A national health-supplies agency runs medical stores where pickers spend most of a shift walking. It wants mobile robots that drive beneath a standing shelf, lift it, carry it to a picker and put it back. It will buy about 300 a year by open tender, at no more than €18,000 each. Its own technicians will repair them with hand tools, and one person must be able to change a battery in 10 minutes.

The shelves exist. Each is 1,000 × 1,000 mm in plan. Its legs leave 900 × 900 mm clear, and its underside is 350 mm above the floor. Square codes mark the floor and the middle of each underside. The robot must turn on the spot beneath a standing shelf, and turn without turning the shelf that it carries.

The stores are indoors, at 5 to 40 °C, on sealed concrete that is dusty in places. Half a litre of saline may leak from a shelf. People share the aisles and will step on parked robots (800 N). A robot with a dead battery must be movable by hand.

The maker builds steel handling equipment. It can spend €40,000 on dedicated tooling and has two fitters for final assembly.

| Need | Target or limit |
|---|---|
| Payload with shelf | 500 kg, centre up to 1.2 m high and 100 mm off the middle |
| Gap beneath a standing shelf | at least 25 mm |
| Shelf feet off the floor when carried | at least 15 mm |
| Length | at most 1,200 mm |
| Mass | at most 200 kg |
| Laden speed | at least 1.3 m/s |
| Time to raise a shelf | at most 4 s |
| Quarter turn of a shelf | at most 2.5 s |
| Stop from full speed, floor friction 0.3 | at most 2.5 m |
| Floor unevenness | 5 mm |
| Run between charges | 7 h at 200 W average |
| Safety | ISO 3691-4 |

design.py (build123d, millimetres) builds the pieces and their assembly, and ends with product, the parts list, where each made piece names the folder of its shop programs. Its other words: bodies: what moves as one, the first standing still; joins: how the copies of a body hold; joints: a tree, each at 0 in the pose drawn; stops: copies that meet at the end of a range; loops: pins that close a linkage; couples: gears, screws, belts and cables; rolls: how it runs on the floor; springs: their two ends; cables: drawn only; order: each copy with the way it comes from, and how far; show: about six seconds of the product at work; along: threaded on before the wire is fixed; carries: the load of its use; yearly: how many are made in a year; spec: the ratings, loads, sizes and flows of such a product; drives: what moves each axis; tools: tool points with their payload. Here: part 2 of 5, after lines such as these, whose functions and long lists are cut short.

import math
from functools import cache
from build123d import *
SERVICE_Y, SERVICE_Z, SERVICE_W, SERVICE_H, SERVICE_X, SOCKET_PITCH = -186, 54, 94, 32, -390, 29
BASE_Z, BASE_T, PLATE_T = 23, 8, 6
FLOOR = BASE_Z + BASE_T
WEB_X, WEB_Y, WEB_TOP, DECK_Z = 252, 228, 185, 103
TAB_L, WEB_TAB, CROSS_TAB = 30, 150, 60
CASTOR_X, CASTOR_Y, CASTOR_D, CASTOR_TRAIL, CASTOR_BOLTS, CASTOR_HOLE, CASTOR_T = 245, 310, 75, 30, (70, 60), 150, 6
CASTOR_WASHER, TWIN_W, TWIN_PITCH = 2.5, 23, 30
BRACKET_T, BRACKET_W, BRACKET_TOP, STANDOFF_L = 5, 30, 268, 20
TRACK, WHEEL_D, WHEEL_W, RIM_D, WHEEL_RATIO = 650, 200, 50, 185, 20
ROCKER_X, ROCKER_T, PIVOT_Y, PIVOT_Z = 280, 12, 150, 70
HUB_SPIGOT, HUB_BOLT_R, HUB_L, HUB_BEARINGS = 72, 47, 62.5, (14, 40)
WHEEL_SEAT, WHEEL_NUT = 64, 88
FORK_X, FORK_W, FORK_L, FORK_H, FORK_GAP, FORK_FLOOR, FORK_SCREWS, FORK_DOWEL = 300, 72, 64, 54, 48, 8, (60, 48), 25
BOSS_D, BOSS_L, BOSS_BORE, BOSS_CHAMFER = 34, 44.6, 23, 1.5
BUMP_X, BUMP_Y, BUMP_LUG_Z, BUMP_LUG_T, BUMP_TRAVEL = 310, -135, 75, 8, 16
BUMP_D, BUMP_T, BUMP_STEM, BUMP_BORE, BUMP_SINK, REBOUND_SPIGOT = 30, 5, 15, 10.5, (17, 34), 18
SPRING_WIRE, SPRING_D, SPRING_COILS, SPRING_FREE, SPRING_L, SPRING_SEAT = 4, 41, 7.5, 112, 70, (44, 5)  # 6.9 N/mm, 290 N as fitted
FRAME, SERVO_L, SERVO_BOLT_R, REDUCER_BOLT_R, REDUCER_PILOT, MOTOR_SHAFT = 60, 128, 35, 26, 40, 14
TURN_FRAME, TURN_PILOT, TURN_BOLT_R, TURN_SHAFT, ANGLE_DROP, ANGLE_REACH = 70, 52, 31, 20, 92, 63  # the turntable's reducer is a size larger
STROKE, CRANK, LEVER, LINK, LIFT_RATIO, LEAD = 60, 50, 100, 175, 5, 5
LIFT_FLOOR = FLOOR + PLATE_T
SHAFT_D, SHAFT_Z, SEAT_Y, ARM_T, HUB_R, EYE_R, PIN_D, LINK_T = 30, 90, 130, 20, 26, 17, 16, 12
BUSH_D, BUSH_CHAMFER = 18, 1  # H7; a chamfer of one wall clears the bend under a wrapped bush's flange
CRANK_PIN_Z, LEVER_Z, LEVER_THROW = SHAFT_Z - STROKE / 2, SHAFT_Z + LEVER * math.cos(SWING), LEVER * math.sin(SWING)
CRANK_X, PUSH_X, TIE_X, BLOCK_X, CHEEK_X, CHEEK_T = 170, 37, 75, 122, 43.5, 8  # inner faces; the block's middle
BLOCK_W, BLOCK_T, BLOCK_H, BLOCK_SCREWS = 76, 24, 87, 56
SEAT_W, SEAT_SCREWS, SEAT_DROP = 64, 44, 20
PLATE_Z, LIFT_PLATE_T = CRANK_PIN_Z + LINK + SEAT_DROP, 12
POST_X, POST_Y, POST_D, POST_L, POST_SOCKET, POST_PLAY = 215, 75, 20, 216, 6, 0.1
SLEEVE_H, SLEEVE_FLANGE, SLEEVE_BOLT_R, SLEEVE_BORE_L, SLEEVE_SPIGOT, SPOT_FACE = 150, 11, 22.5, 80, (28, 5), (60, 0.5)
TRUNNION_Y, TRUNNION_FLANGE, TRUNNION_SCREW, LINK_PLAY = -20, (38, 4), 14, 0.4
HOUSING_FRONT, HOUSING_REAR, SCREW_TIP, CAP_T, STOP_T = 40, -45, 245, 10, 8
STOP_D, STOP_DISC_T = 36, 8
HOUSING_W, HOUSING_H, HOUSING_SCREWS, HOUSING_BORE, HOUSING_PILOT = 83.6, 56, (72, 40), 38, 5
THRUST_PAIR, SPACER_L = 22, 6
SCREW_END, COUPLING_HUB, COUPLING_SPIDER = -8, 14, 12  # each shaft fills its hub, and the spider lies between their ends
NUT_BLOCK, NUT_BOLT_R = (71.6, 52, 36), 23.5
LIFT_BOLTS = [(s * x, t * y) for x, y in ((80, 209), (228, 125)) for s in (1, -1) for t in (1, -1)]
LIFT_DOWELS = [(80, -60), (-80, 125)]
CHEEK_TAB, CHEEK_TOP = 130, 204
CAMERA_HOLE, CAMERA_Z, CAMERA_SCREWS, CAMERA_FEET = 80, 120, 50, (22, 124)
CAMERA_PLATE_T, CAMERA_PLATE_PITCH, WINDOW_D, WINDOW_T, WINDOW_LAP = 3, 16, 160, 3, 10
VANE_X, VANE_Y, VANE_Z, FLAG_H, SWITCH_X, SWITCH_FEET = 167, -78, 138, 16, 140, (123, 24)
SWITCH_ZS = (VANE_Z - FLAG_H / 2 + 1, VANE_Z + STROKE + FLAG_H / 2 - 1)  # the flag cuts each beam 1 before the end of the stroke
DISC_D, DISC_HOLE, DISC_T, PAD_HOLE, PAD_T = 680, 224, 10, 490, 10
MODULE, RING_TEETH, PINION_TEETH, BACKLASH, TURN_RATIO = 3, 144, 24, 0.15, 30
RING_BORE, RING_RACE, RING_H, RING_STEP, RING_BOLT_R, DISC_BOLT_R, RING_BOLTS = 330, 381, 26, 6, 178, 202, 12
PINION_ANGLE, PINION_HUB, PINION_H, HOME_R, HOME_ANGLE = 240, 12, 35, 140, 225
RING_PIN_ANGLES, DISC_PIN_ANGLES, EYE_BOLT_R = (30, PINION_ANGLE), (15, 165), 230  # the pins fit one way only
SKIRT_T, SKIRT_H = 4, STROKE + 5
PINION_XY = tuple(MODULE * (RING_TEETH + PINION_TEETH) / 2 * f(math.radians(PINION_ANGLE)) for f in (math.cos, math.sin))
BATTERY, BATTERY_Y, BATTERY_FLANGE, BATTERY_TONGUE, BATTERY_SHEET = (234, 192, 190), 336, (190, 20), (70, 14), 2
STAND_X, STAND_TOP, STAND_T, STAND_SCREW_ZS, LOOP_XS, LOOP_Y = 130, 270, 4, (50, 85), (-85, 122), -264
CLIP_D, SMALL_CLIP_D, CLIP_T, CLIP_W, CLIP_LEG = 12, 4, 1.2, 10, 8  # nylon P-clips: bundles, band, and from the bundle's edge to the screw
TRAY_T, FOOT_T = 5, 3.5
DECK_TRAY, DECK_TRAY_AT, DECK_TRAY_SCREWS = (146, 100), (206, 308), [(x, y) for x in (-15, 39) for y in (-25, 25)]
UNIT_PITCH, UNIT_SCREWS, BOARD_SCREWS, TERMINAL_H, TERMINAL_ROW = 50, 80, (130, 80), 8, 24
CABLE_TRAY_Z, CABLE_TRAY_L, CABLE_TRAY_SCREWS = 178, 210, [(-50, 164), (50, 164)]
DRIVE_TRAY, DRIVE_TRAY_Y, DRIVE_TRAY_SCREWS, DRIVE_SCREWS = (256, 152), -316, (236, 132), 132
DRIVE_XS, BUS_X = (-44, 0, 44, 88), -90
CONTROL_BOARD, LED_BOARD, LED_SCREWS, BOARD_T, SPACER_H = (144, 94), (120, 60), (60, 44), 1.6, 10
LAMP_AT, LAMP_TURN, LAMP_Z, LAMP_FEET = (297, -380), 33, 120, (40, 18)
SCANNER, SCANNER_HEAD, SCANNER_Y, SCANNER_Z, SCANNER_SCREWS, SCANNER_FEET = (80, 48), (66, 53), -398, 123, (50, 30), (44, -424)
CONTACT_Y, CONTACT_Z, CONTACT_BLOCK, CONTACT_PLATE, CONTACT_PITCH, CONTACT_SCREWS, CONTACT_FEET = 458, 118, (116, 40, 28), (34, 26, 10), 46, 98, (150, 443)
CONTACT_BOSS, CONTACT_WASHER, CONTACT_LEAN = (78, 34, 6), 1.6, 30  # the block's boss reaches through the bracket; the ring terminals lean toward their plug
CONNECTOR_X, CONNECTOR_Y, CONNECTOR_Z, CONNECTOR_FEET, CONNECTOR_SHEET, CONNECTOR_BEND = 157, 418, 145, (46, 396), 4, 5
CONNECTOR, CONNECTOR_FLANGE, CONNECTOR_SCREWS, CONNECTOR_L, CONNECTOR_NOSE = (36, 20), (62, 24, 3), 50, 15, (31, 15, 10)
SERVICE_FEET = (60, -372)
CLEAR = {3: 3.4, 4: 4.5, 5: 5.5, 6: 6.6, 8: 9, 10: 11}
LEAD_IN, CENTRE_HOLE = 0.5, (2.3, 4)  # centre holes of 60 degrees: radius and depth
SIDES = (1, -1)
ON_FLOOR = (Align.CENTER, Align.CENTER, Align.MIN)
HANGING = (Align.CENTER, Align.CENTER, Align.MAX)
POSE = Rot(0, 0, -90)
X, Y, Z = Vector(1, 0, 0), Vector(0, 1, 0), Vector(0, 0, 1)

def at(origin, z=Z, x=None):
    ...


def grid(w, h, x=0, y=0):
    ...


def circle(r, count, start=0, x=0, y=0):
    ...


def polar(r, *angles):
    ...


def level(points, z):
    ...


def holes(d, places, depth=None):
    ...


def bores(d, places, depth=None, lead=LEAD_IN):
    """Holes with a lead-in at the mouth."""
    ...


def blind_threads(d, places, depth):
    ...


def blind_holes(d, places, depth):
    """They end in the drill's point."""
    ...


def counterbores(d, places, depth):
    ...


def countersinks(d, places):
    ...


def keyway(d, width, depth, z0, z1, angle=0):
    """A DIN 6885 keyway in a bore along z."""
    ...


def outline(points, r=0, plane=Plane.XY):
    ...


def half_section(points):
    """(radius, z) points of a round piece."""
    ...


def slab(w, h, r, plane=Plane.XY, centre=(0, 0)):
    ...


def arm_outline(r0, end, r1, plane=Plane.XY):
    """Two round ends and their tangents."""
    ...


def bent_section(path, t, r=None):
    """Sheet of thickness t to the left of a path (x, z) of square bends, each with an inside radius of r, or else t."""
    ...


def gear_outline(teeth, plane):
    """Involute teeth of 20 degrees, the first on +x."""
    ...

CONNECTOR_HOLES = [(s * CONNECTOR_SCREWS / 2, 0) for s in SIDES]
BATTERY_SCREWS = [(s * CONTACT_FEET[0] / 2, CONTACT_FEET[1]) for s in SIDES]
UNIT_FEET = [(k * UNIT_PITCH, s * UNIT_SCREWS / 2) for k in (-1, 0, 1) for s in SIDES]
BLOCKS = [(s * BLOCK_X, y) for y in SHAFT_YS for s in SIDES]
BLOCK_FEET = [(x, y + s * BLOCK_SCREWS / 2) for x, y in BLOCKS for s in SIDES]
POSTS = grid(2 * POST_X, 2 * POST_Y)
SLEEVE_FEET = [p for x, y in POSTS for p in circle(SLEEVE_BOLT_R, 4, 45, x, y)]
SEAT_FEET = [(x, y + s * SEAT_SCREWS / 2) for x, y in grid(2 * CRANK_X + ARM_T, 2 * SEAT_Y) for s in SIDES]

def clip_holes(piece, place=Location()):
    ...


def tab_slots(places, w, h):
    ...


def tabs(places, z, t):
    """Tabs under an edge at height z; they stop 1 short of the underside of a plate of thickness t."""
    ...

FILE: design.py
def make_rocker_boss():
    with BuildPart() as boss:
        Cylinder(BOSS_D / 2, BOSS_L, align=ON_FLOOR)
        chamfer(boss.edges().filter_by(GeomType.CIRCLE), LEAD_IN)
        holes(BOSS_BORE, [(0, 0)])  # H7 for two flanged bushes; the chamfers clear the bends under their flanges
        chamfer(boss.edges().filter_by(GeomType.CIRCLE).group_by(SortBy.RADIUS)[0], BOSS_CHAMFER)
    return boss.part


def make_bump_lug():
    with BuildPart() as lug:
        extrude(slab(62, 48, 5, centre=(-7, 0)), BUMP_LUG_T)
        holes(BUMP_STEM + 5, [(0, 0)])
    return lug.part


def make_fork():
    with BuildPart() as fork:
        Box(FORK_W, FORK_L, FORK_H, align=ON_FLOOR)
        with Locations((0, 0, FORK_FLOOR)):
            Box(FORK_GAP, FORK_L, FORK_H, align=ON_FLOOR, mode=Mode.SUBTRACT)
        holes(CLEAR[6], grid(*FORK_SCREWS))
        holes(8, [(FORK_GAP / 4, s * FORK_DOWEL) for s in SIDES])  # two dowels set the wheel's toe
        bores(20, [at((FORK_W / 2, 0, PIVOT_Z - FLOOR), X)])
    return fork.part


def centred(z):
    """The section of a centre hole in the end face at z."""
    return [(CENTRE_HOLE[0], z), (0, z - CENTRE_HOLE[1])]


def make_pivot_pin():
    half, r = FORK_W / 2 + 0.1, 19.97 / 2
    end = [(r, half), (9.5, half), (9.5, half + 1.3), (r, half + 1.3), (r, half + 3), (r - LEAD_IN, half + 3.5)]  # DIN 471 20 groove
    with BuildPart() as pin:
        revolve(half_section(end + centred(half + 3.5) + [(0, -half - 3.5)] + [(x, -z) for x, z in end[::-1]]), Axis.Z)
    return pin.part


def make_hub_housing():
    spigot, flange = HUB_SPIGOT / 2 - 0.015, ROCKER_T + 8
    inner, outer = HUB_BEARINGS[0], HUB_BEARINGS[1] + 16
    with BuildPart() as housing:
        revolve(half_section([
            (REDUCER_PILOT / 2 + LEAD_IN, 0), (spigot - LEAD_IN, 0), (spigot, LEAD_IN), (spigot, ROCKER_T), (55, ROCKER_T), (55, flange), (38, flange), (38, HUB_L - 1), (37, HUB_L),
            (32, HUB_L), (31, HUB_L - 1), (31, outer + 2.15), (32.5, outer + 2.15), (32.5, outer), (31, outer),  # 6206 seat, DIN 472 62 grooves
            (31, inner), (32.5, inner), (32.5, inner - 2.15), (31, inner - 2.15), (31, 6), (REDUCER_PILOT / 2, 6), (REDUCER_PILOT / 2, LEAD_IN)]), Axis.Z)
        holes(CLEAR[5], level(circle(REDUCER_BOLT_R, 4, 45), 0), 7)
        holes(CLEAR[8], circle(HUB_BOLT_R, 6))
    return housing.part


def key_seat(place, length):
    """A closed DIN 6885 keyway, 8 wide and 4 deep; place lies on its floor."""
    with BuildSketch(Plane(place)) as sketch:
        SlotOverall(length, 8)
    return sketch.sketch


WHEEL_KEY = at((8, 0, (WHEEL_SEAT + WHEEL_NUT) / 2), X, Z)
AXLE_START, AXLE_BORE, AXLE_KEYWAY, AXLE_RELIEF = 9, 37, 26, (19.5, 3.15)


def make_axle():
    """z as in the hub housing."""
    seat, journal = 11.99, 15.005  # 24 h6 under the wheel, 30 k5 in the bearings
    relief, run_out = AXLE_RELIEF[0] / 2, AXLE_START + AXLE_KEYWAY
    with BuildPart() as axle:
        revolve(half_section([
            (MOTOR_SHAFT / 2 + LEAD_IN, AXLE_START), (journal - 1, AXLE_START), (journal, AXLE_START + 1), (journal, HUB_BEARINGS[0] + 16), (18, HUB_BEARINGS[0] + 16), (18, HUB_BEARINGS[1]),
            (journal, HUB_BEARINGS[1]), (journal, WHEEL_SEAT - LEAD_IN), (journal - LEAD_IN, WHEEL_SEAT), (seat, WHEEL_SEAT), (seat, WHEEL_NUT - 0.5),
            (9.2, WHEEL_NUT - 0.5), (9.2, WHEEL_NUT + 1.5), (10, WHEEL_NUT + 1.5), (10, WHEEL_NUT + 8), (9, WHEEL_NUT + 9), *centred(WHEEL_NUT + 9),  # M20 x 1
            (0, AXLE_START + AXLE_BORE), (MOTOR_SHAFT / 2, AXLE_START + AXLE_BORE),
            (MOTOR_SHAFT / 2, run_out + AXLE_RELIEF[1]), (relief, run_out + AXLE_RELIEF[1]), (relief, run_out), (MOTOR_SHAFT / 2, run_out),  # the keyway's tool runs out here
            (MOTOR_SHAFT / 2, AXLE_START + LEAD_IN)]), Axis.Z)
        keyway(MOTOR_SHAFT, 5, 2.3, AXLE_START, run_out)
        extrude(key_seat(WHEEL_KEY, 20), 5, mode=Mode.SUBTRACT)
    return axle.part


WHEEL_START = (TRACK - WHEEL_W) / 2 - ROCKER_X


def make_wheel():
    """Bought with its tread, which is cast on to the blasted and primed core."""
    web, end = WHEEL_SEAT - WHEEL_START, WHEEL_NUT - WHEEL_START
    with BuildPart() as wheel:
        revolve(half_section([(RIM_D / 2 - 5, 0), (RIM_D / 2, 0), (RIM_D / 2, WHEEL_W), (22, WHEEL_W), (22, end - 1), (21, end), (12, end), (12, web + LEAD_IN), (12 + LEAD_IN, web), (RIM_D / 2 - 5, web)]), Axis.Z)
        keyway(24, 8, 3.3, web, end)
    return wheel.part


def make_tyre():
    with BuildPart() as tyre:
        with BuildSketch(Plane.XZ):
            with BuildLine():
                Polyline((WHEEL_D / 2 - 1.5, WHEEL_W), (RIM_D / 2, WHEEL_W), (RIM_D / 2, 0), (WHEEL_D / 2 - 1.5, 0))
                ThreePointArc((WHEEL_D / 2 - 1.5, 0), (WHEEL_D / 2, WHEEL_W / 2), (WHEEL_D / 2 - 1.5, WHEEL_W))
            make_face()
        revolve(axis=Axis.Z)
    return tyre.part


REBOUND_Z, SPRING_Z = BUMP_LUG_Z - BUMP_TRAVEL - BUMP_T, BUMP_LUG_Z + BUMP_LUG_T
BUMP_Z, BUMP_TOP = SPRING_Z + BUMP_TRAVEL, SPRING_Z + SPRING_L + SPRING_SEAT[1]


def make_bump_sleeve():
    """Guides and seats the spring, which its bolt draws down; the rocker's lug swings between two rubber rings on its stem."""
    shoulder, seat, top = (z - REBOUND_Z for z in (BUMP_Z + BUMP_T, SPRING_Z + SPRING_L, BUMP_TOP))
    stem, guide, head = BUMP_STEM / 2, BUMP_D / 2, SPRING_SEAT[0] / 2
    with BuildPart() as sleeve:
        revolve(half_section([(BUMP_BORE / 2, 0), (stem - LEAD_IN, 0), (stem, LEAD_IN), (stem, shoulder), (guide - 1, shoulder), (guide, shoulder + 1), (guide, seat),
                              (head, seat), (head, top - LEAD_IN), (head - LEAD_IN, top), (BUMP_BORE / 2, top)]), Axis.Z)
        holes(BUMP_SINK[0], [(0, 0, top)], BUMP_SINK[1])
    return sleeve.part


def make_rebound_spacer():
    """Welded to the base plate, and tapped through: the bolt bites before the spring is pressed."""
    with BuildPart() as spacer:
        Cylinder(BUMP_D / 2, REBOUND_Z - FLOOR, align=ON_FLOOR)
        Cylinder(REBOUND_SPIGOT / 2, BASE_T / 2, align=HANGING)
        chamfer([spacer.edges().sort_by(Axis.Z)[k] for k in (0, -1)], LEAD_IN)
        holes(10, [(0, 0)])
    return spacer.part


def make_rocker_spring():
    return washer(SPRING_D, SPRING_D - 2 * SPRING_WIRE, SPRING_L)


def washer(outer, inner, t):
    with BuildPart() as ring:
        Cylinder(outer / 2, t, align=ON_FLOOR)
        holes(inner, [(0, 0)])
    return ring.part


def make_bump_ring():
    return washer(BUMP_D, BUMP_STEM + 0.3, BUMP_T)


# ================================================================ lift
CAMERA_FOOT_SCREWS = grid(*CAMERA_FEET)
SWITCH_FOOT_SCREWS = [(SWITCH_FEET[0], VANE_Y + s * SWITCH_FEET[1] / 2) for s in SIDES]
CAMERA_PLATE_SCREWS = grid(2 * CHEEK_X + CHEEK_T, CAMERA_PLATE_PITCH, 0, TRUNNION_Y)


def make_lift_base():
    x, y = WEB_X - 5, WEB_Y - 6
    half = [(146, -y), (146, -140), (x, -140), (x, -40), (70, -40), (70, 40), (x, 40), (x, 140), (96, 140), (96, y)]
    with BuildPart() as base:
        extrude(outline(half + [(-u, v) for u, v in half[::-1]], 10), PLATE_T)
        tab_slots(grid(2 * CHEEK_X + CHEEK_T, 2 * CHEEK_TAB), CHEEK_T, TAB_L)
        holes(CAMERA_HOLE - 6, [(0, 0)])
        holes(CLEAR[8], LIFT_BOLTS + BLOCK_FEET)
        holes(8, LIFT_DOWELS + BLOCKS)
        holes(SLEEVE_SPIGOT[0], POSTS)  # H7, in a spot face
        holes(SPOT_FACE[0], level(POSTS, PLATE_T), SPOT_FACE[1])
        holes(5, SLEEVE_FEET + CAMERA_FOOT_SCREWS + SWITCH_FOOT_SCREWS)
        holes(4, clip_holes("Lift base"))
    return base.part


def make_cheek():
    """A rail with a tower for the trunnion and the upper camera; x along the robot and y upward."""
    end, rail = WEB_Y - 14, 60
    with BuildPart() as cheek:
        with BuildSketch() as sketch:
            Polygon((-end, LIFT_FLOOR), (end, LIFT_FLOOR), (end, rail), (TRUNNION_Y + 65, rail), (TRUNNION_Y + 22, CHEEK_TOP), (TRUNNION_Y - 22, CHEEK_TOP), (TRUNNION_Y - 65, rail), (-end, rail), align=None)
            fillet(sketch.vertices().filter_by(lambda v: v.Y > LIFT_FLOOR), 12)
            tabs((-CHEEK_TAB, CHEEK_TAB), LIFT_FLOOR, PLATE_T)
        extrude(amount=CHEEK_T)
        holes(50, [(TRUNNION_Y, 92)])
        holes(PIN_D, [(TRUNNION_Y, LEVER_Z)])
        holes(5, [(TRUNNION_Y, LEVER_Z - TRUNNION_SCREW)])
        blind_threads(4, [at((TRUNNION_Y + s * CAMERA_PLATE_PITCH / 2, CHEEK_TOP, CHEEK_T / 2), Y) for s in SIDES], 8)
    return cheek.part


def shaft_keys(front):
    """Place along the shaft and length of each key."""
    levers = [TIE_X + ARM_T / 2] + [s * (PUSH_X + ARM_T / 2) for s in SIDES if front]
    return [(x, 32) for x in levers] + [(s * (CRANK_X + ARM_T / 2 - 2), 20) for s in SIDES]


def key_place(z):
    return at((SHAFT_D / 2 - 4, 0, z), X, Z)


def lift_shaft(front):
    half, r, groove = CRANK_X + ARM_T, SHAFT_D / 2, BLOCK_X - 11
    end = [(r, groove - 1.6), (14.3, groove - 1.6), (14.3, groove), (r, groove), (r, half - 1), (r - 1, half), *centred(half)]  # DIN 471 30 groove
    with BuildPart() as shaft:
        revolve(half_section(end + [(x, -z) for x, z in end[::-1]]), Axis.Z)
        for z, length in shaft_keys(front):
            extrude(key_seat(key_place(z), length), 5, mode=Mode.SUBTRACT)
    return shaft.part


def make_front_shaft():
    return lift_shaft(True)


def make_rear_shaft():
    return lift_shaft(False)


def make_bearing_block():
    """About the shaft's axis, y upward; the bearing goes in from +z."""
    foot = LIFT_FLOOR - SHAFT_Z
    with BuildPart() as block:
        with BuildSketch(Plane.XY.offset(-BLOCK_T / 2)) as sketch:
            with Locations((0, foot)):
                Rectangle(BLOCK_W, BLOCK_H, align=(Align.CENTER, Align.MIN))
            fillet(sketch.vertices().group_by(Axis.Y)[-1], 25)
        extrude(amount=BLOCK_T)
        holes(42, [(0, 0)])
        bores(47, [(0, 0, BLOCK_T / 2)], BLOCK_T / 2 + 9)  # GE30 slides in to the shoulder; the shaft's circlip keeps it there
        blind_threads(8, [at((s * BLOCK_SCREWS / 2, foot, 0), -Y) for s in SIDES], 16)
        blind_holes(8, [at((0, foot, 0), -Y)], 10)  # its dowel holds the shafts at the tie rod's length
    return block.part


def keyed_arm(length, angle):
    """An arm at that angle from its keyway, with a set screw behind the hub."""
    way = X.rotate(Axis.Z, angle)
    with BuildPart() as arm:
        extrude(arm_outline(HUB_R, tuple(way * length)[:2], EYE_R), ARM_T, dir=Z)
        bores(SHAFT_D, [(0, 0, ARM_T)])
        bores(PIN_D, [way * length + Z * ARM_T])
        keyway(SHAFT_D, 8, 3.3, 0, ARM_T)
        holes(8, [at(way * -HUB_R + Z * ARM_T / 2, -way)], 14)
    return arm.part


def make_crank():
    return keyed_arm(CRANK, 0)


def make_lever():
    with BuildPart() as lever:
        add(keyed_arm(LEVER, 90))
        holes(5, [(0, LEVER - TRUNNION_SCREW)])  # holds a trunnion pin, on either face
    return lever.part


def bar(length):
    with BuildPart() as link:
        with BuildSketch() as sketch:
            with Locations((0, 0), (length, 0)):
                Circle(EYE_R + 1)
            Rectangle(length, 20, align=(Align.MIN, Align.CENTER))
            fillet(sketch.vertices().filter_by(lambda v: abs(abs(v.Y) - 10) < 0.01), 15)
        extrude(amount=LINK_T)
        bores(BUSH_D, [place for x in (0, length) for place in (Pos(x, 0, LINK_T), at((x, 0, 0), -Z))], lead=BUSH_CHAMFER)  # a bush goes in from either side
    return link.part


def make_link():
    return bar(LINK)


def make_tie_rod():
    return bar(2 * SEAT_Y)


def make_seat():
    with BuildPart() as seat:
        with BuildSketch() as sketch:
            with Locations((0, SEAT_DROP)):
                Rectangle(SEAT_W, SEAT_DROP + EYE_R, align=(Align.CENTER, Align.MAX))
            fillet(sketch.vertices().group_by(Axis.Y)[0], 16)
        extrude(amount=ARM_T)
        bores(PIN_D, [(0, 0, ARM_T)])
        blind_threads(8, [at((s * SEAT_SCREWS / 2, SEAT_DROP, ARM_T / 2), Y) for s in SIDES], 16)
    return seat.part


PIN_GRIP = ARM_T + 1 + LINK_T + 2 * LINK_PLAY  # with the flange of the bush


def make_link_pin():
    r = PIN_D / 2 - 0.015
    with BuildPart() as pin:
        revolve(half_section([(0, 3), (10.5, 3), (11, 2.5), (11, 0), (r, 0), (r, -PIN_GRIP), (7.6, -PIN_GRIP), (7.6, -PIN_GRIP - 1.1), (r, -PIN_GRIP - 1.1),  # DIN 471 16 groove
                              (r, -PIN_GRIP - 2.5), (r - LEAD_IN, -PIN_GRIP - 3), (0, -PIN_GRIP - 3)]), Axis.Z)
    return pin.part


def make_trunnion_pin():
    r, (flange, t) = PIN_D / 2 - 0.015, TRUNNION_FLANGE
    with BuildPart() as pin:
        revolve(half_section([(0, t), (flange / 2 - LEAD_IN, t), (flange / 2, t - LEAD_IN), (flange / 2, 0), (r, 0), (r, -31), (r - 1, -32), (0, -32)]), Axis.Z)
        holes(CLEAR[5], [(TRUNNION_SCREW, 0)])
    return pin.part


def make_nut_block():
    w, h, t = NUT_BLOCK
    with BuildPart() as block:
        extrude(slab(w, h, 5), t / 2, both=True)
        bores(36, [at((0, 0, -t / 2), -Z)])  # H7 for the 20 x 5 ball nut
        blind_threads(6, [at(p, -Z) for p in level(circle(NUT_BOLT_R, 4, 45), -t / 2)], 12)
        for s in SIDES:
            bores(BUSH_D, [at((s * w / 2, 0, 0), X * s)], w / 2 - 10, BUSH_CHAMFER)
    return block.part


def make_screw_housing():
    """z along the ball screw, from the trunnion."""
    with BuildPart() as housing:
        extrude(slab(HOUSING_W, HOUSING_H, 3, Plane.XY.offset(HOUSING_REAR)), HOUSING_FRONT - HOUSING_REAR)
        holes(29, [(0, 0)])
        bores(35, [(0, 0, HOUSING_FRONT)], THRUST_PAIR)  # a pair of 7202
        holes(HOUSING_BORE, [(0, 0, HOUSING_REAR)], HOUSING_FRONT - THRUST_PAIR - 5 - HOUSING_REAR)  # the socket reaches the lock nut here
        bores(REDUCER_PILOT, [at((0, 0, HOUSING_REAR), -Z)], HOUSING_PILOT)  # H7 for the centring ring
        blind_threads(5, level(grid(*HOUSING_SCREWS), HOUSING_FRONT) + [at(p, -Z) for p in level(grid(*HOUSING_SCREWS), HOUSING_REAR)], 12)
        for s in SIDES:
            bores(BUSH_D, [at((s * HOUSING_W / 2, 0, 0), X * s)], HOUSING_W / 2 - 10, BUSH_CHAMFER)
        holes(20, [at((0, HOUSING_H / 2, SCREW_END + COUPLING_HUB / 2), Y)], 20)  # the key reaches the coupling here
    return housing.part


def make_bearing_cap():
    with BuildPart() as cap:
        extrude(slab(HOUSING_W + 2, HOUSING_H, 5), CAP_T)
        holes(29, [(0, 0)])
        holes(CLEAR[5], grid(*HOUSING_SCREWS))
    return cap.part


def make_motor_plate():
    with BuildPart() as plate:
        extrude(slab(HOUSING_W + 2, FRAME + 2, 5), CAP_T)
        holes(REDUCER_PILOT, [(0, 0)])
        counterbores(5, level(circle(REDUCER_BOLT_R, 4, 45), CAP_T), 5.5)
        holes(CLEAR[5], grid(*HOUSING_SCREWS))
    return plate.part


def make_centring_ring():
    """Lies half in the screw housing and half in the bore that pilots the reducer."""
    with BuildPart() as ring:
        Cylinder(REDUCER_PILOT / 2 - 0.01, HOUSING_PILOT + CAP_T - 3.5, align=HANGING)
        chamfer(ring.edges().filter_by(GeomType.CIRCLE), LEAD_IN)
        holes(35, [(0, 0)])
    return ring.part


def make_bearing_spacer():
    """Brings the lock nut out of the housing's shoulder."""
    return washer(21, 15.1, SPACER_L)


def make_stop_ring():
    return washer(STOP_D, 20.6, STOP_T)


def make_stop_disc():
    return washer(STOP_D + 2, CLEAR[8], STOP_DISC_T)


def make_guide_post():
    with BuildPart() as post:
        Cylinder(POST_D / 2, POST_L, align=HANGING)
        chamfer(post.edges().filter_by(GeomType.CIRCLE), 1)
        blind_threads(8, [(0, 0, 0)], 16)
    return post.part


def make_guide_sleeve():
    spigot, low = SLEEVE_SPIGOT[0] / 2 - 0.01, -SLEEVE_SPIGOT[1]
    with BuildPart() as sleeve:
        revolve(half_section([(11.25, low), (spigot - LEAD_IN, low), (spigot, low + LEAD_IN), (spigot, 0), (29, 0), (29, SLEEVE_FLANGE), (16, SLEEVE_FLANGE), (16, SLEEVE_H - 1), (15, SLEEVE_H),
                              (12, SLEEVE_H), (11.5, SLEEVE_H - LEAD_IN), (11.5, SLEEVE_H - SLEEVE_BORE_L), (11.25, SLEEVE_H - SLEEVE_BORE_L)]), Axis.Z)  # 23 H7 for two bushes
        holes(CLEAR[5], circle(SLEEVE_BOLT_R, 4, 45))
    return sleeve.part


VANE_SCREWS = [(VANE_X + s * 8, VANE_Y + 15) for s in SIDES]
PINION_SCREWS = circle(TURN_BOLT_R, 4, 45, *PINION_XY)
HOME_XY, = polar(HOME_R, HOME_ANGLE)
RING_PINS, DISC_PINS = polar(RING_BOLT_R, *RING_PIN_ANGLES), polar(DISC_BOLT_R, *DISC_PIN_ANGLES)
PINION_PASS = 44


def make_lift_plate():
    with BuildPart() as plate:
        with BuildSketch():
            Circle(RING_RACE / 2 + 6)
            RectangleRounded(2 * (CRANK_X + ARM_T + 6), 2 * SEAT_Y + SEAT_W + 8, 15)
            RectangleRounded(2 * POST_X + 36, 2 * POST_Y + 36, 18)
            add(arm_outline(110, PINION_XY, TURN_BOLT_R + 13))
            with Locations((LOOP_XS[0] + 8, LOOP_Y - 10)):
                RectangleRounded(50, 70, 5, align=(Align.MAX, Align.MIN))  # an ear for the cable clip
        extrude(amount=LIFT_PLATE_T)
        holes(WINDOW_D - 2 * WINDOW_LAP, [(0, 0)])
        holes(PINION_PASS, [PINION_XY])
        holes(TURN_PILOT, [PINION_XY], 4)  # H7, like the posts' sockets and the holes of the ring's pins
        holes(POST_D, POSTS, POST_SOCKET)
        counterbores(5, level(PINION_SCREWS, LIFT_PLATE_T), 5.5)
        holes(8, circle(RING_BOLT_R, RING_BOLTS, 15) + RING_PINS)
        holes(CLEAR[8], SEAT_FEET + POSTS)
        holes(4, VANE_SCREWS + clip_holes("Lift plate"))
        holes(12.5, [HOME_XY])
    return plate.part


def make_window():
    """Keeps dirt and fingers from the upper camera and the lift. Cast sheet."""
    with BuildPart() as window:
        Cylinder(WINDOW_D / 2, WINDOW_T, align=ON_FLOOR)
    return window.part


def make_camera_plate():
    """Bridges the cheeks: the lens stays 143 under a carried shelf."""
    with BuildPart() as plate:
        extrude(slab(2 * (CHEEK_X + CHEEK_T + 4), 60, 5, centre=(0, -7)), CAMERA_PLATE_T)
        holes(CLEAR[4], CAMERA_PLATE_SCREWS)
        holes(3, [(s * CAMERA_SCREWS / 2, 0) for s in SIDES])
    return plate.part


VANE_PATH = [(VANE_Y - 1, VANE_Z - FLAG_H / 2), (VANE_Y - 1, PLATE_Z), (VANE_Y + 24, PLATE_Z)]


def make_vane():
    """x along the robot; the flag at its foot runs through the two switches."""
    with BuildPart() as vane:
        extrude(bent_section(VANE_PATH[::-1], 2), 15, both=True)
        with Locations((VANE_Y, 15, VANE_Z + FLAG_H / 2)):
            Box(10, 28, PLATE_Z - VANE_Z - 20, align=ON_FLOOR, mode=Mode.SUBTRACT)
        holes(CLEAR[4], [(y, VANE_X - x, PLATE_Z) for x, y in VANE_SCREWS], 5)
    return vane.part


SWITCH_BRACKET_PATH = [(SWITCH_FEET[0] - 9, LIFT_FLOOR), (SWITCH_X, LIFT_FLOOR), (SWITCH_X, SWITCH_ZS[1] + 7)]
SWITCH_SCREWS = 26
SWITCH_HOLES = [(s * SWITCH_SCREWS / 2, z) for z in SWITCH_ZS for s in SIDES]


def make_switch_bracket():
    with BuildPart() as bracket:
        extrude(bent_section(SWITCH_BRACKET_PATH, 3), 21, both=True)
        holes(CLEAR[5], [(x, y - VANE_Y, LIFT_FLOOR) for x, y in SWITCH_FOOT_SCREWS], 5)
        holes(3, [at((SWITCH_X, y, z), X) for y, z in SWITCH_HOLES], 5)
    return bracket.part


CAMERA_BRACKET_PATH = [(-72, LIFT_FLOOR), (-44, LIFT_FLOOR), (-44, CAMERA_Z), (44, CAMERA_Z), (44, LIFT_FLOOR), (72, LIFT_FLOOR)]


def make_camera_bracket():
    with BuildPart() as bracket:
        extrude(bent_section(CAMERA_BRACKET_PATH, 3), 20, both=True)
        holes(CLEAR[5], [(y, x, LIFT_FLOOR) for x, y in CAMERA_FOOT_SCREWS], 5)
        holes(3, [(s * CAMERA_SCREWS / 2, 0, CAMERA_Z) for s in SIDES], 5)
    return bracket.part


# ================================================================ turntable
PINION_SEAT = 28.3


def make_pinion():
    with BuildPart() as pinion:
        extrude(gear_outline(PINION_TEETH, Plane.XY.offset(PINION_HUB)), PINION_H - PINION_HUB, dir=Z)
        Cylinder(PINION_PASS / 2 - 2, PINION_HUB, align=ON_FLOOR)
        bores(TURN_SHAFT, [at((0, 0, 0), -Z)])
        holes(28, [(0, 0, PINION_H)], PINION_H - PINION_SEAT)
        keyway(TURN_SHAFT, 6, 2.8, 0, PINION_H)
    return pinion.part


def make_disc():
    with BuildPart() as disc:
        Cylinder(DISC_D / 2, DISC_T, align=ON_FLOOR)
        holes(DISC_HOLE, [(0, 0)])
        countersinks(8, level(circle(DISC_BOLT_R, RING_BOLTS), DISC_T))
        holes(8, [HOME_XY])  # takes the home flag
        blind_holes(8, [at(p, -Z) for p in level(DISC_PINS, 0)], 5.5)
        holes(10, circle(EYE_BOLT_R, 4, 45))  # DIN 580 M10 eye bolts go in here to lift the robot
    return disc.part


def make_skirt():
    """Flush with the disc's rim, and still inside the shell's lip at the top of the stroke: no gap opens."""
    return washer(DISC_D, DISC_D - 2 * SKIRT_T, SKIRT_H)


def make_pad():
    return washer(DISC_D, PAD_HOLE, PAD_T)


# ================================================================ trays and brackets of the electrics
DRIVE_FEET = [(x, s * DRIVE_SCREWS / 2) for x in DRIVE_XS for s in SIDES] + [(BUS_X, s * UNIT_SCREWS / 2) for s in SIDES]


def make_deck_tray():
    """Takes the control board, the computer, or three units."""
    with BuildPart() as tray:
        extrude(slab(*DECK_TRAY, 6), TRAY_T)
        countersinks(4, level(DECK_TRAY_SCREWS, TRAY_T))
        holes(4, grid(*BOARD_SCREWS) + UNIT_FEET)
    return tray.part


def make_drive_tray():
    with BuildPart() as tray:
        extrude(slab(*DRIVE_TRAY, 6), TRAY_T)
        holes(CLEAR[5], grid(*DRIVE_TRAY_SCREWS))
        holes(4, DRIVE_FEET)
    return tray.part


CABLE_TRAY_PATH = [(WEB_X + 41, CABLE_TRAY_Z + 24), (WEB_X + 41, CABLE_TRAY_Z), (WEB_X + PLATE_T, CABLE_TRAY_Z), (WEB_X + PLATE_T, CABLE_TRAY_Z - 23)]


def make_cable_tray():
    with BuildPart() as tray:
        extrude(bent_section(CABLE_TRAY_PATH, 2), CABLE_TRAY_L / 2, both=True)
        holes(CLEAR[5], [at((WEB_X + PLATE_T, y, z), X) for y, z in CABLE_TRAY_SCREWS], 5)
    return tray.part


BATTERY_Z = FLOOR + BATTERY_SHEET
CONTACT_FOOT_Z = BATTERY_Z + BATTERY_SHEET  # on the battery's flange
STAND_FOOT_Y = -WEB_Y - PLATE_T
STAND_PATH = [(STAND_FOOT_Y, STAND_SCREW_ZS[0] - 10), (STAND_FOOT_Y, STAND_TOP), (LOOP_Y - 12, STAND_TOP)]


def make_cable_stand():
    """Holds the standing end of the cables that rise with the lift plate, level with the middle of their stroke."""
    with BuildPart() as stand:
        extrude(bent_section(STAND_PATH, STAND_T), BRACKET_W / 2, both=True)
        holes(CLEAR[5], [at((STAND_FOOT_Y, 0, z), X) for z in STAND_SCREW_ZS], 10)
        holes(4, [(y, STAND_X - x, STAND_TOP) for x, y in clip_holes("Cable stand")], 10)
    return stand.part


LAMP_BRACKET_PATH = [(-2, LAMP_Z + LED_BOARD[1] / 2), (-2, FLOOR), (LAMP_FEET[1] + 8, FLOOR)]
SCANNER_BRACKET_PATH = [(SCANNER_FEET[1] - 10, FLOOR), (SCANNER_Y + 3, FLOOR), (SCANNER_Y + 3, SCANNER_Z + SCANNER[1] / 2)]
CONTACT_BRACKET_PATH = [(CONTACT_FEET[1] - 9, CONTACT_FOOT_Z), (CONTACT_Y, CONTACT_FOOT_Z), (CONTACT_Y, CONTACT_Z + 24)]
SERVICE_PLATE_PATH = [(SERVICE_X, SERVICE_Z + 20), (SERVICE_X, FLOOR), (SERVICE_FEET[1] + 9, FLOOR)]
SOCKET_BRACKET_PATH = [(CONNECTOR_FEET[1] - 9, FLOOR), (CONNECTOR_Y, FLOOR), (CONNECTOR_Y, CONNECTOR_Z + 17)]


def make_lamp_bracket():
    with BuildPart() as bracket:
        extrude(bent_section(LAMP_BRACKET_PATH, 2), 38, both=True)
        holes(CLEAR[5], [(LAMP_FEET[1], s * LAMP_FEET[0] / 2, FLOOR) for s in SIDES], 5)
        holes(7.1, [at((0, y, z), X) for y, z in grid(*LED_SCREWS, 0, LAMP_Z)], 5)  # for self-clinching standoffs
        holes(30, [at((0, 0, LAMP_Z), X)], 5)  # the board's lead
    return bracket.part


def make_scanner_bracket():
    with BuildPart() as bracket:
        extrude(bent_section(SCANNER_BRACKET_PATH, 3), 34, both=True)
        holes(CLEAR[5], [(SCANNER_FEET[1], s * SCANNER_FEET[0] / 2, FLOOR) for s in SIDES], 5)
        holes(CLEAR[4], [at((SCANNER_Y, y, z), X) for y, z in grid(*SCANNER_SCREWS, 0, SCANNER_Z)], 5)
    return bracket.part

def make_contact_bracket():
    with BuildPart() as bracket:
        extrude(bent_section(CONTACT_BRACKET_PATH, 3), CONTACT_FEET[0] / 2 + 9, both=True)
        holes(CLEAR[5], [(y, x, CONTACT_FOOT_Z) for x, y in BATTERY_SCREWS] + [at((CONTACT_Y, s * CONTACT_SCREWS / 2, CONTACT_Z), X) for s in SIDES], 5)
        extrude(slab(CONTACT_BOSS[0] + 2, 2 * CONTACT_BOSS[1] + 2, 4, Plane.YZ.offset(CONTACT_Y), (0, CONTACT_Z + CONTACT_BOSS[1] / 2)), -3, mode=Mode.SUBTRACT)  # no steel lies behind the terminals
    return bracket.part


def make_socket_bracket():
    with BuildPart() as bracket:
        extrude(bent_section(SOCKET_BRACKET_PATH, CONNECTOR_SHEET, CONNECTOR_BEND), CONNECTOR_FLANGE[0] / 2, both=True)
        extrude(slab(CONNECTOR[0] + 1, CONNECTOR[1] + 1, 3, Plane.YZ.offset(CONNECTOR_Y), (0, CONNECTOR_Z)), -CONNECTOR_SHEET, mode=Mode.SUBTRACT)
        holes(CLEAR[5], [(CONNECTOR_FEET[1], s * CONNECTOR_FEET[0] / 2, FLOOR) for s in SIDES], 5)
        holes(4, [at((CONNECTOR_Y, y, CONNECTOR_Z), X) for y, _ in CONNECTOR_HOLES], 5)
    return bracket.part


def make_service_plate():
    with BuildPart() as plate:
        extrude(bent_section(SERVICE_PLATE_PATH, 2), SERVICE_W / 2 + 2, both=True)
        holes(CLEAR[5], [(SERVICE_FEET[1], s * SERVICE_FEET[0] / 2, FLOOR) for s in SIDES], 5)
        for k, d in ((-1, 20.2), (0, 16.2), (1, 16.2)):
            holes(d, [at((SERVICE_X, k * SOCKET_PITCH, SERVICE_Z), X)], 5)
    return plate.part


CONTACT_SINK, CONTACT_STEM = 6, 12


def make_contact_block():
    w, h, t = CONTACT_BLOCK
    with BuildPart() as block:
        extrude(slab(w, h, 5), t)
        extrude(slab(*CONTACT_BOSS[:2], 5), -CONTACT_BOSS[2])
        for s in SIDES:
            extrude(slab(CONTACT_PLATE[0] + 0.3, CONTACT_PLATE[1] + 0.3, 4, Plane.XY.offset(t - CONTACT_SINK), (s * CONTACT_PITCH / 2, 0)), t, mode=Mode.SUBTRACT)
        holes(CONTACT_STEM + 0.5, [(s * CONTACT_PITCH / 2, 0) for s in SIDES])
        blind_threads(5, [at((s * CONTACT_SCREWS / 2, 0, 0), -Z) for s in SIDES], 14)
    return block.part


def make_contact_plate():
    """Its stem reaches through the block and its boss, so that the cable's terminal is clamped on brass, well clear of the bracket."""
    stem = CONTACT_BLOCK[2] - CONTACT_SINK + CONTACT_BOSS[2]
    with BuildPart() as plate:
        extrude(slab(*CONTACT_PLATE[:2], 4), CONTACT_PLATE[2])
        Cylinder(CONTACT_STEM / 2, stem, align=HANGING)
        blind_threads(6, [at((0, 0, -stem), -Z)], 12)
    return plate.part


def board(size, screws):
    with BuildPart() as pcb:
        extrude(slab(*size, 3), BOARD_T)
        holes(4.3, screws)
    return pcb.part


CONTROL_SCREWS = grid(*BOARD_SCREWS) + [(0, s * BOARD_SCREWS[1] / 2) for s in SIDES]
PLUG_H, PLUG_XS, PLUG_Y, PLUG_END = 7, (-48.5, -32.5, -16.5, 16.5, 32.5, 48.5), 40, (65, 13)
PLUGS = (dict(zip(("lower limit", "upper limit", "battery", "supply", "safety", "charge relay"), [(x, PLUG_Y) for x in PLUG_XS]))
         | dict(zip(("right light", "scanner", "button 1", "button 2", "button 3", "left light"), [(x, -PLUG_Y) for x in PLUG_XS]))
         | dict(zip(("drives", "home"), [(-PLUG_END[0], s * PLUG_END[1]) for s in (-1, 1)])))  # keyed JST XH sockets


def make_control_board():
    return board(CONTROL_BOARD, CONTROL_SCREWS)


def make_led_board():
    return board(LED_BOARD, grid(*LED_SCREWS))


# ================================================================ bought: fasteners
def socket(across, z, depth):
    with BuildSketch(Plane.XY.offset(z - depth)) as sketch:
        RegularPolygon(across / 2, 6, major_radius=False)
    return sketch.sketch


@cache
def screw(standard, d, length):
    """ISO 4762 cap, ISO 7380 button, ISO 10642 countersunk and ISO 4026 set screws."""
    r, small = d / 2, {4: 2.5, 5: 3, 6: 4, 8: 5}.get(d)
    cap, dome = {3: 5.5, 4: 7, 5: 8.5, 6: 10, 8: 13, 10: 16}[d] / 2, {4: 7.6, 5: 9.5, 6: 10.5, 8: 14}.get(d, 0) / 2
    head, key = {
        4762: ([(r, 0), (cap, 0), (cap, 0.9 * d), (0.9 * cap, d), (0, d)], {3: 2.5, 4: 3, 5: 4, 6: 5, 8: 6, 10: 8}[d]),
        7380: ([(r, 0), (dome, 0), (dome, 0.08 * d), (0.9 * dome, 0.22 * d), (0.7 * dome, 0.41 * d), (0.42 * dome, 0.55 * d), (0, 0.55 * d)], small),
        10642: ([(r, -0.62 * d), (1.12 * d, 0), (0, 0)], small),
        4026: ([(r, 0), (0, 0)], r)}[standard]
    with BuildPart() as part:
        revolve(half_section([(0, -length), (r - 0.4, -length), (r, 0.4 - length), *head]), Axis.Z)
        extrude(socket(key, head[-1][1], (0.55 if standard == 4762 else 0.35) * d), d, mode=Mode.SUBTRACT)
    return part.part


def screws(standard, d, length, places, way=Z, frame=Location()):
    return [POSE * frame * (p if isinstance(p, Location) else at(p, way)) * screw(standard, d, length) for p in places]


def turned(points):
    with BuildPart() as part:
        revolve(half_section(points), Axis.Z)
    return part.part


def make_dowel(length=14):
    """A slotted spring pin, 8.5 to 8.8 when free, as it sits in its hole."""
    with BuildPart() as pin:
        revolve(half_section([(2.5, 0), (3.6, 0), (4, 2), (4, length - 2), (3.6, length), (2.5, length)]), Axis.Z)
        Box(5, 0.8, length, align=(Align.MIN, Align.CENTER, Align.MIN), mode=Mode.SUBTRACT)
    return pin.part


HEX_M = 5  # thread, major diameter
HEX_L = STANDOFF_L
HEX_AF = 8  # width across flats
HEX_DEPTH = 10.0  # thread depth from each end; half of L where it runs right through


def make_hex_standoff():
    up = (Align.CENTER, Align.CENTER, Align.MIN)
    with BuildPart() as standoff:
        Cylinder(0.59 * HEX_AF, HEX_L, align=up)
        chamfer(standoff.edges().filter_by(GeomType.CIRCLE), 0.08 * HEX_AF)  # turned ends, which cut the hexagon's corners
        with BuildSketch():
            RegularPolygon(HEX_AF / 2, 6, major_radius=False, rotation=30)
        extrude(amount=HEX_L, mode=Mode.INTERSECT)
        with Locations((0, 0, 0), (0, 0, HEX_L - HEX_DEPTH)):
            Cylinder(HEX_M / 2, HEX_DEPTH, align=up, mode=Mode.SUBTRACT)  # threads, at their major diameter
    return standoff.part


def make_insert(d=5):
    """A brass heat-set insert, 8 long."""
    return turned([(d / 2, 0), (d / 2 + 0.5, 0), (d / 2 + 0.5, -8), (d / 2, -8)])


CRIMP_RING, CRIMP_T, CRIMP_NECK, CRIMP_BARREL, CRIMP_SLEEVE = (12, 6.4), 1, 13, (5.6, 6.2), (6.7, 13.5)  # ring terminal M6 for 6 mm2


def crimp_section(x, outer, inner):
    with BuildSketch(Plane.YZ.offset(x)) as sketch:
        with Locations((0, CRIMP_BARREL[0] / 2)):
            Circle(outer / 2)
            Circle(inner / 2, mode=Mode.SUBTRACT)
    return sketch.sketch


def make_ring_terminal():
    with BuildPart() as ring:
        with BuildSketch():
            Circle(CRIMP_RING[0] / 2)
            Rectangle(CRIMP_NECK - 0.2, 0.85 * CRIMP_BARREL[0], align=(Align.MIN, Align.CENTER))
            Circle(CRIMP_RING[1] / 2, mode=Mode.SUBTRACT)
        extrude(amount=CRIMP_T)
        extrude(crimp_section(CRIMP_NECK - 0.8, CRIMP_BARREL[0], CRIMP_BARREL[0] - 2 * CRIMP_T), CRIMP_BARREL[1])
    return ring.part


def make_terminal_sleeve():
    with BuildPart() as sleeve:
        extrude(crimp_section(CRIMP_NECK, CRIMP_SLEEVE[0], CRIMP_BARREL[0] + 0.06), CRIMP_SLEEVE[1])
    return sleeve.part


def make_cable_clip(d=CLIP_D):
    """A P-clip, closed: the cable runs along y, and the screw stands at +x."""
    r, end = d / 2 + CLIP_T, d / 2 + CLIP_LEG + 5
    with BuildPart() as clip:
        with BuildSketch(Plane.XZ):
            with Locations((0, r)):
                Circle(r)
            Rectangle(end, 2 * CLIP_T, align=(Align.MIN, Align.MIN))
            with Locations((0, r)):
                Circle(d / 2, mode=Mode.SUBTRACT)
        extrude(amount=CLIP_W / 2, both=True)
        fillet(clip.edges().filter_by(Axis.Z).group_by(Axis.X)[-1], 4)
        holes(4.4, [(d / 2 + CLIP_LEG, 0)])
    return clip.part


def key(length):
    with BuildPart() as part:
        extrude(key_seat(Location(), length), 7)
    return part.part


def circlip(inner, outer, t, gap, lug):
    """DIN 471 (lug above 0) or DIN 472, as it sits in its groove."""
    edge = outer / 2 if lug > 0 else inner / 2
    with BuildPart() as clip:
        with BuildSketch():
            Circle(outer / 2)
            Circle(inner / 2, mode=Mode.SUBTRACT)
            with Locations(*[(s * (gap + abs(lug)) / 2, -math.sqrt(edge**2 - ((gap + abs(lug)) / 2) ** 2)) for s in SIDES]):
                Circle(abs(lug) / 2)
                Circle(abs(lug) / 5, mode=Mode.SUBTRACT)
            Rectangle(gap - 0.2, outer, align=(Align.CENTER, Align.MAX), mode=Mode.SUBTRACT)
        extrude(amount=t)
    return clip.part


def flanged_bush(bore, outer, flange, length):
    t = (outer - bore) / 2
    return turned([(bore / 2, t), (flange / 2, t), (flange / 2, 0), (outer / 2, 0), (outer / 2, t - length + 0.6), (outer / 2 - 0.2, t - length), (bore / 2, t - length)])


def slotted_nut(d, outer, t, nose):
    with BuildPart() as nut:
        revolve(half_section([(d / 2, 0), (nose / 2, 0), (outer / 2, 1), (outer / 2, t), (d / 2, t)]), Axis.Z)
        with PolarLocations(outer / 2, 4):
            Box(4, 4, 3 * t, mode=Mode.SUBTRACT)
    return nut.part


def hex_nut(d, across, t):
    with BuildPart() as nut:
        extrude(socket(across, 0, 0), t)
        holes(d, [(0, 0)])
    return nut.part


# ================================================================ bought: drive parts
def rings(bore, outer, width):
    """A ball bearing; the ball set is drawn with the inner ring, and runs in the groove of the outer."""
    pitch, ball = (bore + outer) / 2, 0.14 * (outer - bore)
    with BuildPart() as inner:
        add(washer(pitch, bore, width))
        with Locations((0, 0, width / 2)):
            Torus(pitch / 2, ball)
    with BuildPart() as outside:
        add(washer(outer, pitch + 0.1, width))
        with Locations((0, 0, width / 2)):
            Torus(pitch / 2, ball + 0.05, mode=Mode.SUBTRACT)
    return inner.part, outside.part


def spherical_rings():
    with BuildPart() as inner:
        Sphere(20.3)
        Box(50, 50, 22, mode=Mode.INTERSECT)
        holes(SHAFT_D, [(0, 0)])
    with BuildPart() as outer:
        Cylinder(23.5, 18)
        Sphere(20.35, mode=Mode.SUBTRACT)
    return inner.part, outer.part


SERVO_PLUGS = (72, 108)  # power and brake, encoder: behind the flange


def make_servo():
    with BuildPart() as case:
        extrude(slab(FRAME, FRAME, 4), -SERVO_L)
        with Locations((0, 0, -8)):
            with PolarLocations(SERVO_BOLT_R + 4, 4, 45):
                Cylinder(9.5, SERVO_L, align=HANGING, mode=Mode.SUBTRACT)  # room for the screws
        Cylinder(25, 3, align=ON_FLOOR)
        with Locations(*[(-FRAME / 2, 0, -z) for z in SERVO_PLUGS]):
            Box(32, 22, 24)
        holes(CLEAR[5], level(circle(SERVO_BOLT_R, 4, 45), 0), 10)
        holes(MOTOR_SHAFT + 0.1, [(0, 0, 0)], 100)
        holes(38.8, [(0, 0, -45)], 29)
    return case.part


def make_servo_rotor():
    r = MOTOR_SHAFT / 2
    return turned([(0, 30), (r - 0.5, 30), (r, 29.5), (r, -16.1), (19, -16.1), (19, -73.9), (r, -73.9), (r, -99), (0, -99)])


def reducer_inlet(length):
    """Where the motor's flange seats: inline after that length, or, with none, on the side of the bevel head."""
    return Pos(0, 0, -length) if length else at((ANGLE_REACH, 0, -ANGLE_DROP), -X, Y)


def reducer_case(length=None):
    frame, pilot, bolt_r, shaft = (FRAME, REDUCER_PILOT, REDUCER_BOLT_R, MOTOR_SHAFT) if length else (TURN_FRAME, TURN_PILOT, TURN_BOLT_R, TURN_SHAFT)
    inlet = Plane(reducer_inlet(length))
    with BuildPart() as case:
        Cylinder(frame / 2 - 0.5, (length or ANGLE_DROP) - 20, align=HANGING)
        Cylinder(pilot / 2 - 0.01, 3, align=ON_FLOOR)
        extrude(slab(frame, frame, 4, inlet), 28 if length else ANGLE_REACH + frame / 2)
        holes(shaft + 3.1, [(0, 0, 0)], length or ANGLE_DROP)
        holes(44.1, [(0, 0, -20)], 12)  # the planet carrier turns here
        holes(30.1, [inlet.location], 34.1 if length else ANGLE_REACH + 12.1)
        holes(50, [inlet.location], 3.5)
        holes(5, level(circle(bolt_r, 4, 45), 0) + [inlet.location * Pos(p) for p in circle(SERVO_BOLT_R, 4, 45)], 11)
    return case.part


def reducer_output(length=None):
    """With its DIN 6885 key, and a thread of the key's width in its end."""
    r, tip, key_w, key_l, end = (MOTOR_SHAFT / 2, 35, 5, 20, length - 34.1) if length else (TURN_SHAFT / 2, 33, 6, 25, ANGLE_DROP - 15.1)
    neck = r + 1.5
    with BuildPart() as output:
        revolve(half_section([(0, tip), (r - 0.5, tip), (r, tip - 0.5), (r, 5), (neck, 5), (neck, -8.1), (22, -8.1), (22, -31.9), (neck, -31.9), (neck, -end), (0, -end)]), Axis.Z)
        with BuildSketch(Plane(at((r - key_w / 2 - 0.5, 0, tip - 2 - key_l / 2), X, Z))):
            SlotOverall(key_l, key_w)
        extrude(amount=key_w)
        holes(key_w, [(0, 0, tip)], 13)
    return output.part


def reducer_input(length=34):
    return turned([(MOTOR_SHAFT / 2, 4), (15, 4), (15, length), (0, length), (0, 31), (MOTOR_SHAFT / 2, 31)])


def make_ball_screw():
    return turned([(0, SCREW_END), (5.5, SCREW_END), (6, SCREW_END + 0.5), (6, 6.5), (7.5, 6.5), (7.5, HOUSING_FRONT), (10, HOUSING_FRONT), (10, SCREW_TIP), (4, SCREW_TIP), (4, SCREW_TIP - 16), (0, SCREW_TIP - 16)])


def make_ball_nut():
    """The flange's seating face is z = 0."""
    with BuildPart() as nut:
        revolve(half_section([(10.05, -10), (29, -10), (29, 0), (17.99, 0), (17.99, 41), (10.05, 41)]), Axis.Z)
        Box(60, 44, 100, mode=Mode.INTERSECT)
        holes(CLEAR[6], circle(NUT_BOLT_R, 4, 45) + circle(NUT_BOLT_R, 2))
    return nut.part


def make_coupling():
    """Two hubs, and between them the jaws with a spider whose hole is 10."""
    front, inner = SCREW_END + COUPLING_HUB, SCREW_END - COUPLING_SPIDER
    rear = inner - COUPLING_HUB
    with BuildPart() as coupling:
        revolve(half_section([(7, rear), (16, rear), (16, inner), (14, inner), (14, SCREW_END), (16, SCREW_END), (16, front),
                              (6, front), (6, SCREW_END - 1), (5, SCREW_END - 1), (5, inner + 1), (7, inner + 1)]), Axis.Z)
        keyway(MOTOR_SHAFT, 5, 2.3, rear, inner)
    return coupling.part


def make_ring_inner():
    with BuildPart() as ring:
        add(washer(RING_RACE, RING_BORE, RING_H))
        counterbores(8, level(circle(RING_BOLT_R, RING_BOLTS, 15), RING_H), 8.5)
        holes(8, RING_PINS, 10)
    return ring.part


def make_ring_outer():
    with BuildPart() as ring:
        extrude(gear_outline(RING_TEETH, Plane.XY), RING_H - 4, dir=Z)
        Cylinder(DISC_BOLT_R + 9, RING_H, align=ON_FLOOR)
        holes(RING_RACE + 0.1, [(0, 0)])
        holes(8, level(circle(DISC_BOLT_R, RING_BOLTS), RING_H), 17)
        holes(8, level(DISC_PINS, RING_H), 9)
    return ring.part


CASTOR_PLATE_Z = DECK_Z - CASTOR_T


def make_castor_plate():
    with BuildPart() as plate:
        extrude(slab(90, 80, 8, Plane.XY.offset(CASTOR_PLATE_Z)), CASTOR_T)
        with Locations((0, 0, CASTOR_PLATE_Z)):
            Cylinder(20, 14, align=HANGING)
        holes(CLEAR[8], grid(*CASTOR_BOLTS))
    return plate.part


def make_castor_fork():
    axle = (CASTOR_TRAIL, CASTOR_D / 2)
    with BuildPart() as fork:
        with Locations((0, 0, CASTOR_PLATE_Z - 0.05)):
            Cylinder(33, 18, align=HANGING)
            holes(40.1, [(0, 0, 0)], 14.05)
        extrude(outline([(-25, 81), (25, 81), (axle[0] + 13, axle[1] - 12), (axle[0] - 11, axle[1] - 12)], plane=Plane.YZ), 3, both=True)
        inner, outer = (TWIN_PITCH - TWIN_W) / 2 + 2, (TWIN_PITCH + TWIN_W) / 2
        half = [(9, inner), (6, inner), (6, outer - 2), (9, outer - 2), (9, outer), (0, outer)]
        add(at((0, *axle), X) * turned(half + [(r, -z) for r, z in half[::-1]]))
    return fork.part


def make_castor_wheel():
    with BuildPart() as wheel:
        Cylinder(CASTOR_D / 2, TWIN_W, rotation=(0, 90, 0))
        fillet(wheel.edges().filter_by(GeomType.CIRCLE), 4)
        holes(12.1, [at((0, 0, 0), X)])
        holes(18.2, [at((s * TWIN_W / 2, 0, 0), X) for s in SIDES], 2.05)
    return wheel.part


# ================================================================ bought: electrics
def housed(size, foot, feet, terminals=(), fins=0, d=4):
    """A unit on a screwed foot; terminals: (y, width, length) on its top."""
    with BuildPart() as unit:
        extrude(slab(*foot, 3), FOOT_T)
        extrude(slab(*size[:2], 2), size[2])
        holes(CLEAR[d], feet)
        if fins:
            with Locations((0, 0, size[2])):
                with GridLocations(size[0] / (fins + 1), 0, fins, 1):
                    Box(3, size[1] + 2, 12, mode=Mode.SUBTRACT)
        for y, w, length in terminals:
            with Locations((0, y, size[2])):
                Box(w, length, 2 * TERMINAL_H)
    return unit.part


def slot_unit(name, width, rows, fins=0):
    return housed((40, 66, UNITS[name][1]), (42, UNIT_SCREWS + 12), [(0, s * UNIT_SCREWS / 2) for s in SIDES], [(k * TERMINAL_ROW, width, 12) for k in rows], fins)


DRIVE_H, DRIVE_PLUGS = 76, {"bus": 48, "stop": 24, "encoder": 0, "motor": -24, "supply": -48}
SAFETY_ROWS = (-1, -1 / 3, 1 / 3, 1)


def make_servo_drive():
    return housed((34, 118, DRIVE_H), (34, DRIVE_SCREWS + 12), [(0, s * DRIVE_SCREWS / 2) for s in SIDES], [(y, 14, 20) for y in DRIVE_PLUGS.values()])


PORT_X, PORT_Z = 63, 28


def make_computer():
    with BuildPart() as computer:
        add(housed((116, 92, 46), CONTROL_BOARD, grid(*BOARD_SCREWS), fins=11))
        with Locations((0, 0, PORT_Z)):
            Box(2 * PORT_X, 62, 14)  # a row of sockets on each side
    return computer.part


POWER_PLUG, DATA_PLUG, HANDLE_Z = (-70, 62), (60, 62), 150


def make_battery():
    """A slide-in pack: a tongue in front, a flange and a handle behind."""
    back = BATTERY[1] / 2
    with BuildPart() as battery:
        extrude(slab(*BATTERY[:2], 6), BATTERY[2])
        for (w, reach), y in ((BATTERY_TONGUE, -back), (BATTERY_FLANGE, back)):
            extrude(slab(w, 2 * reach, 6, centre=(0, y)), BATTERY_SHEET)
        holes(CLEAR[6], [(x, y - BATTERY_Y) for x, y in BATTERY_SCREWS], 5)
        with BuildSketch(Plane.XY.offset(HANDLE_Z)):
            with Locations((0, back)):
                RectangleRounded(112, 68, 14)
                RectangleRounded(96, 52, 6, mode=Mode.SUBTRACT)
        extrude(amount=12)
        with Locations((*POWER_PLUG, BATTERY[2])):
            Box(48, 36, 16, align=ON_FLOOR)  # keyed power plug
        with Locations((*DATA_PLUG, BATTERY[2])):
            Cylinder(8, 14, align=ON_FLOOR)  # data plug
    return battery.part


def make_camera():
    with BuildPart() as camera:
        add(housed((40, 40, 22), (40, CAMERA_SCREWS + 10), [(0, s * CAMERA_SCREWS / 2) for s in SIDES], d=3))
        revolve(half_section([(0, 22), (19, 22), (19, 25), (11, 25), (11, 23), (8, 23), (8, 29), (6, 29), (6, 27), (0, 28)]), Axis.Z)  # lens in a ring light
    return camera.part


def make_polariser():
    """A filter on the ring light and one, crossed, over the lens: what the window mirrors is shut out."""
    return turned([(0, 29.1), (8.1, 29.1), (8.1, 25), (19, 25), (19, 26.5), (9.5, 26.5), (9.5, 30.5), (0, 30.5)])


def make_connector_socket():
    """Its flange lies on z = 0."""
    with BuildPart() as half:
        extrude(slab(*CONNECTOR, 3), CONNECTOR_L, both=True)
        extrude(slab(*CONNECTOR_FLANGE[:2], 3), CONNECTOR_FLANGE[2])
        extrude(slab(CONNECTOR_NOSE[0] + 0.1, CONNECTOR_NOSE[1] + 0.1, 3, Plane.XY.offset(CONNECTOR_L)), -CONNECTOR_NOSE[2] - 2, mode=Mode.SUBTRACT)
        chamfer(half.faces().sort_by(Axis.Z)[-1].inner_wires()[0].edges(), 1.5)
        holes(CLEAR[4], CONNECTOR_HOLES)
    return half.part


def connector_plug(shoulder, back):
    """As it sits in its socket."""
    with BuildPart() as half:
        extrude(slab(*CONNECTOR, 3, Plane.XY.offset(shoulder)), back - shoulder)
        extrude(slab(*CONNECTOR_NOSE[:2], 3, Plane.XY.offset(shoulder)), CONNECTOR_L - CONNECTOR_NOSE[2] - shoulder)
        chamfer(half.edges().group_by(Axis.Z)[0], 2)
    return half.part


def make_contact_plug():
    return connector_plug(CONNECTOR_L, CONNECTOR_L + 20)


def make_hatch_plug():
    with BuildPart() as half:
        add(connector_plug(CONNECTOR_L + 1.5, 2 * CONNECTOR_L))
        extrude(slab(*CONNECTOR_FLANGE[:2], 3, Plane.XY.offset(2 * CONNECTOR_L)), -CONNECTOR_FLANGE[2])
        holes(CLEAR[4], CONNECTOR_HOLES)
    return half.part


def make_scanner():
    """From the middle of its back, y upward; its beam turns in the head, 180 above the floor."""
    with BuildPart() as scanner:
        extrude(slab(*SCANNER, 3), SCANNER[0])
        with Locations(at((0, SCANNER[1] / 2, SCANNER[0] / 2), Y)):
            Cylinder(SCANNER_HEAD[0] / 2, SCANNER_HEAD[1], align=ON_FLOOR)
        fillet(scanner.edges().sort_by(Axis.Y)[-1], 4)
        holes(4, level(grid(*SCANNER_SCREWS), 0), 9)
    return scanner.part
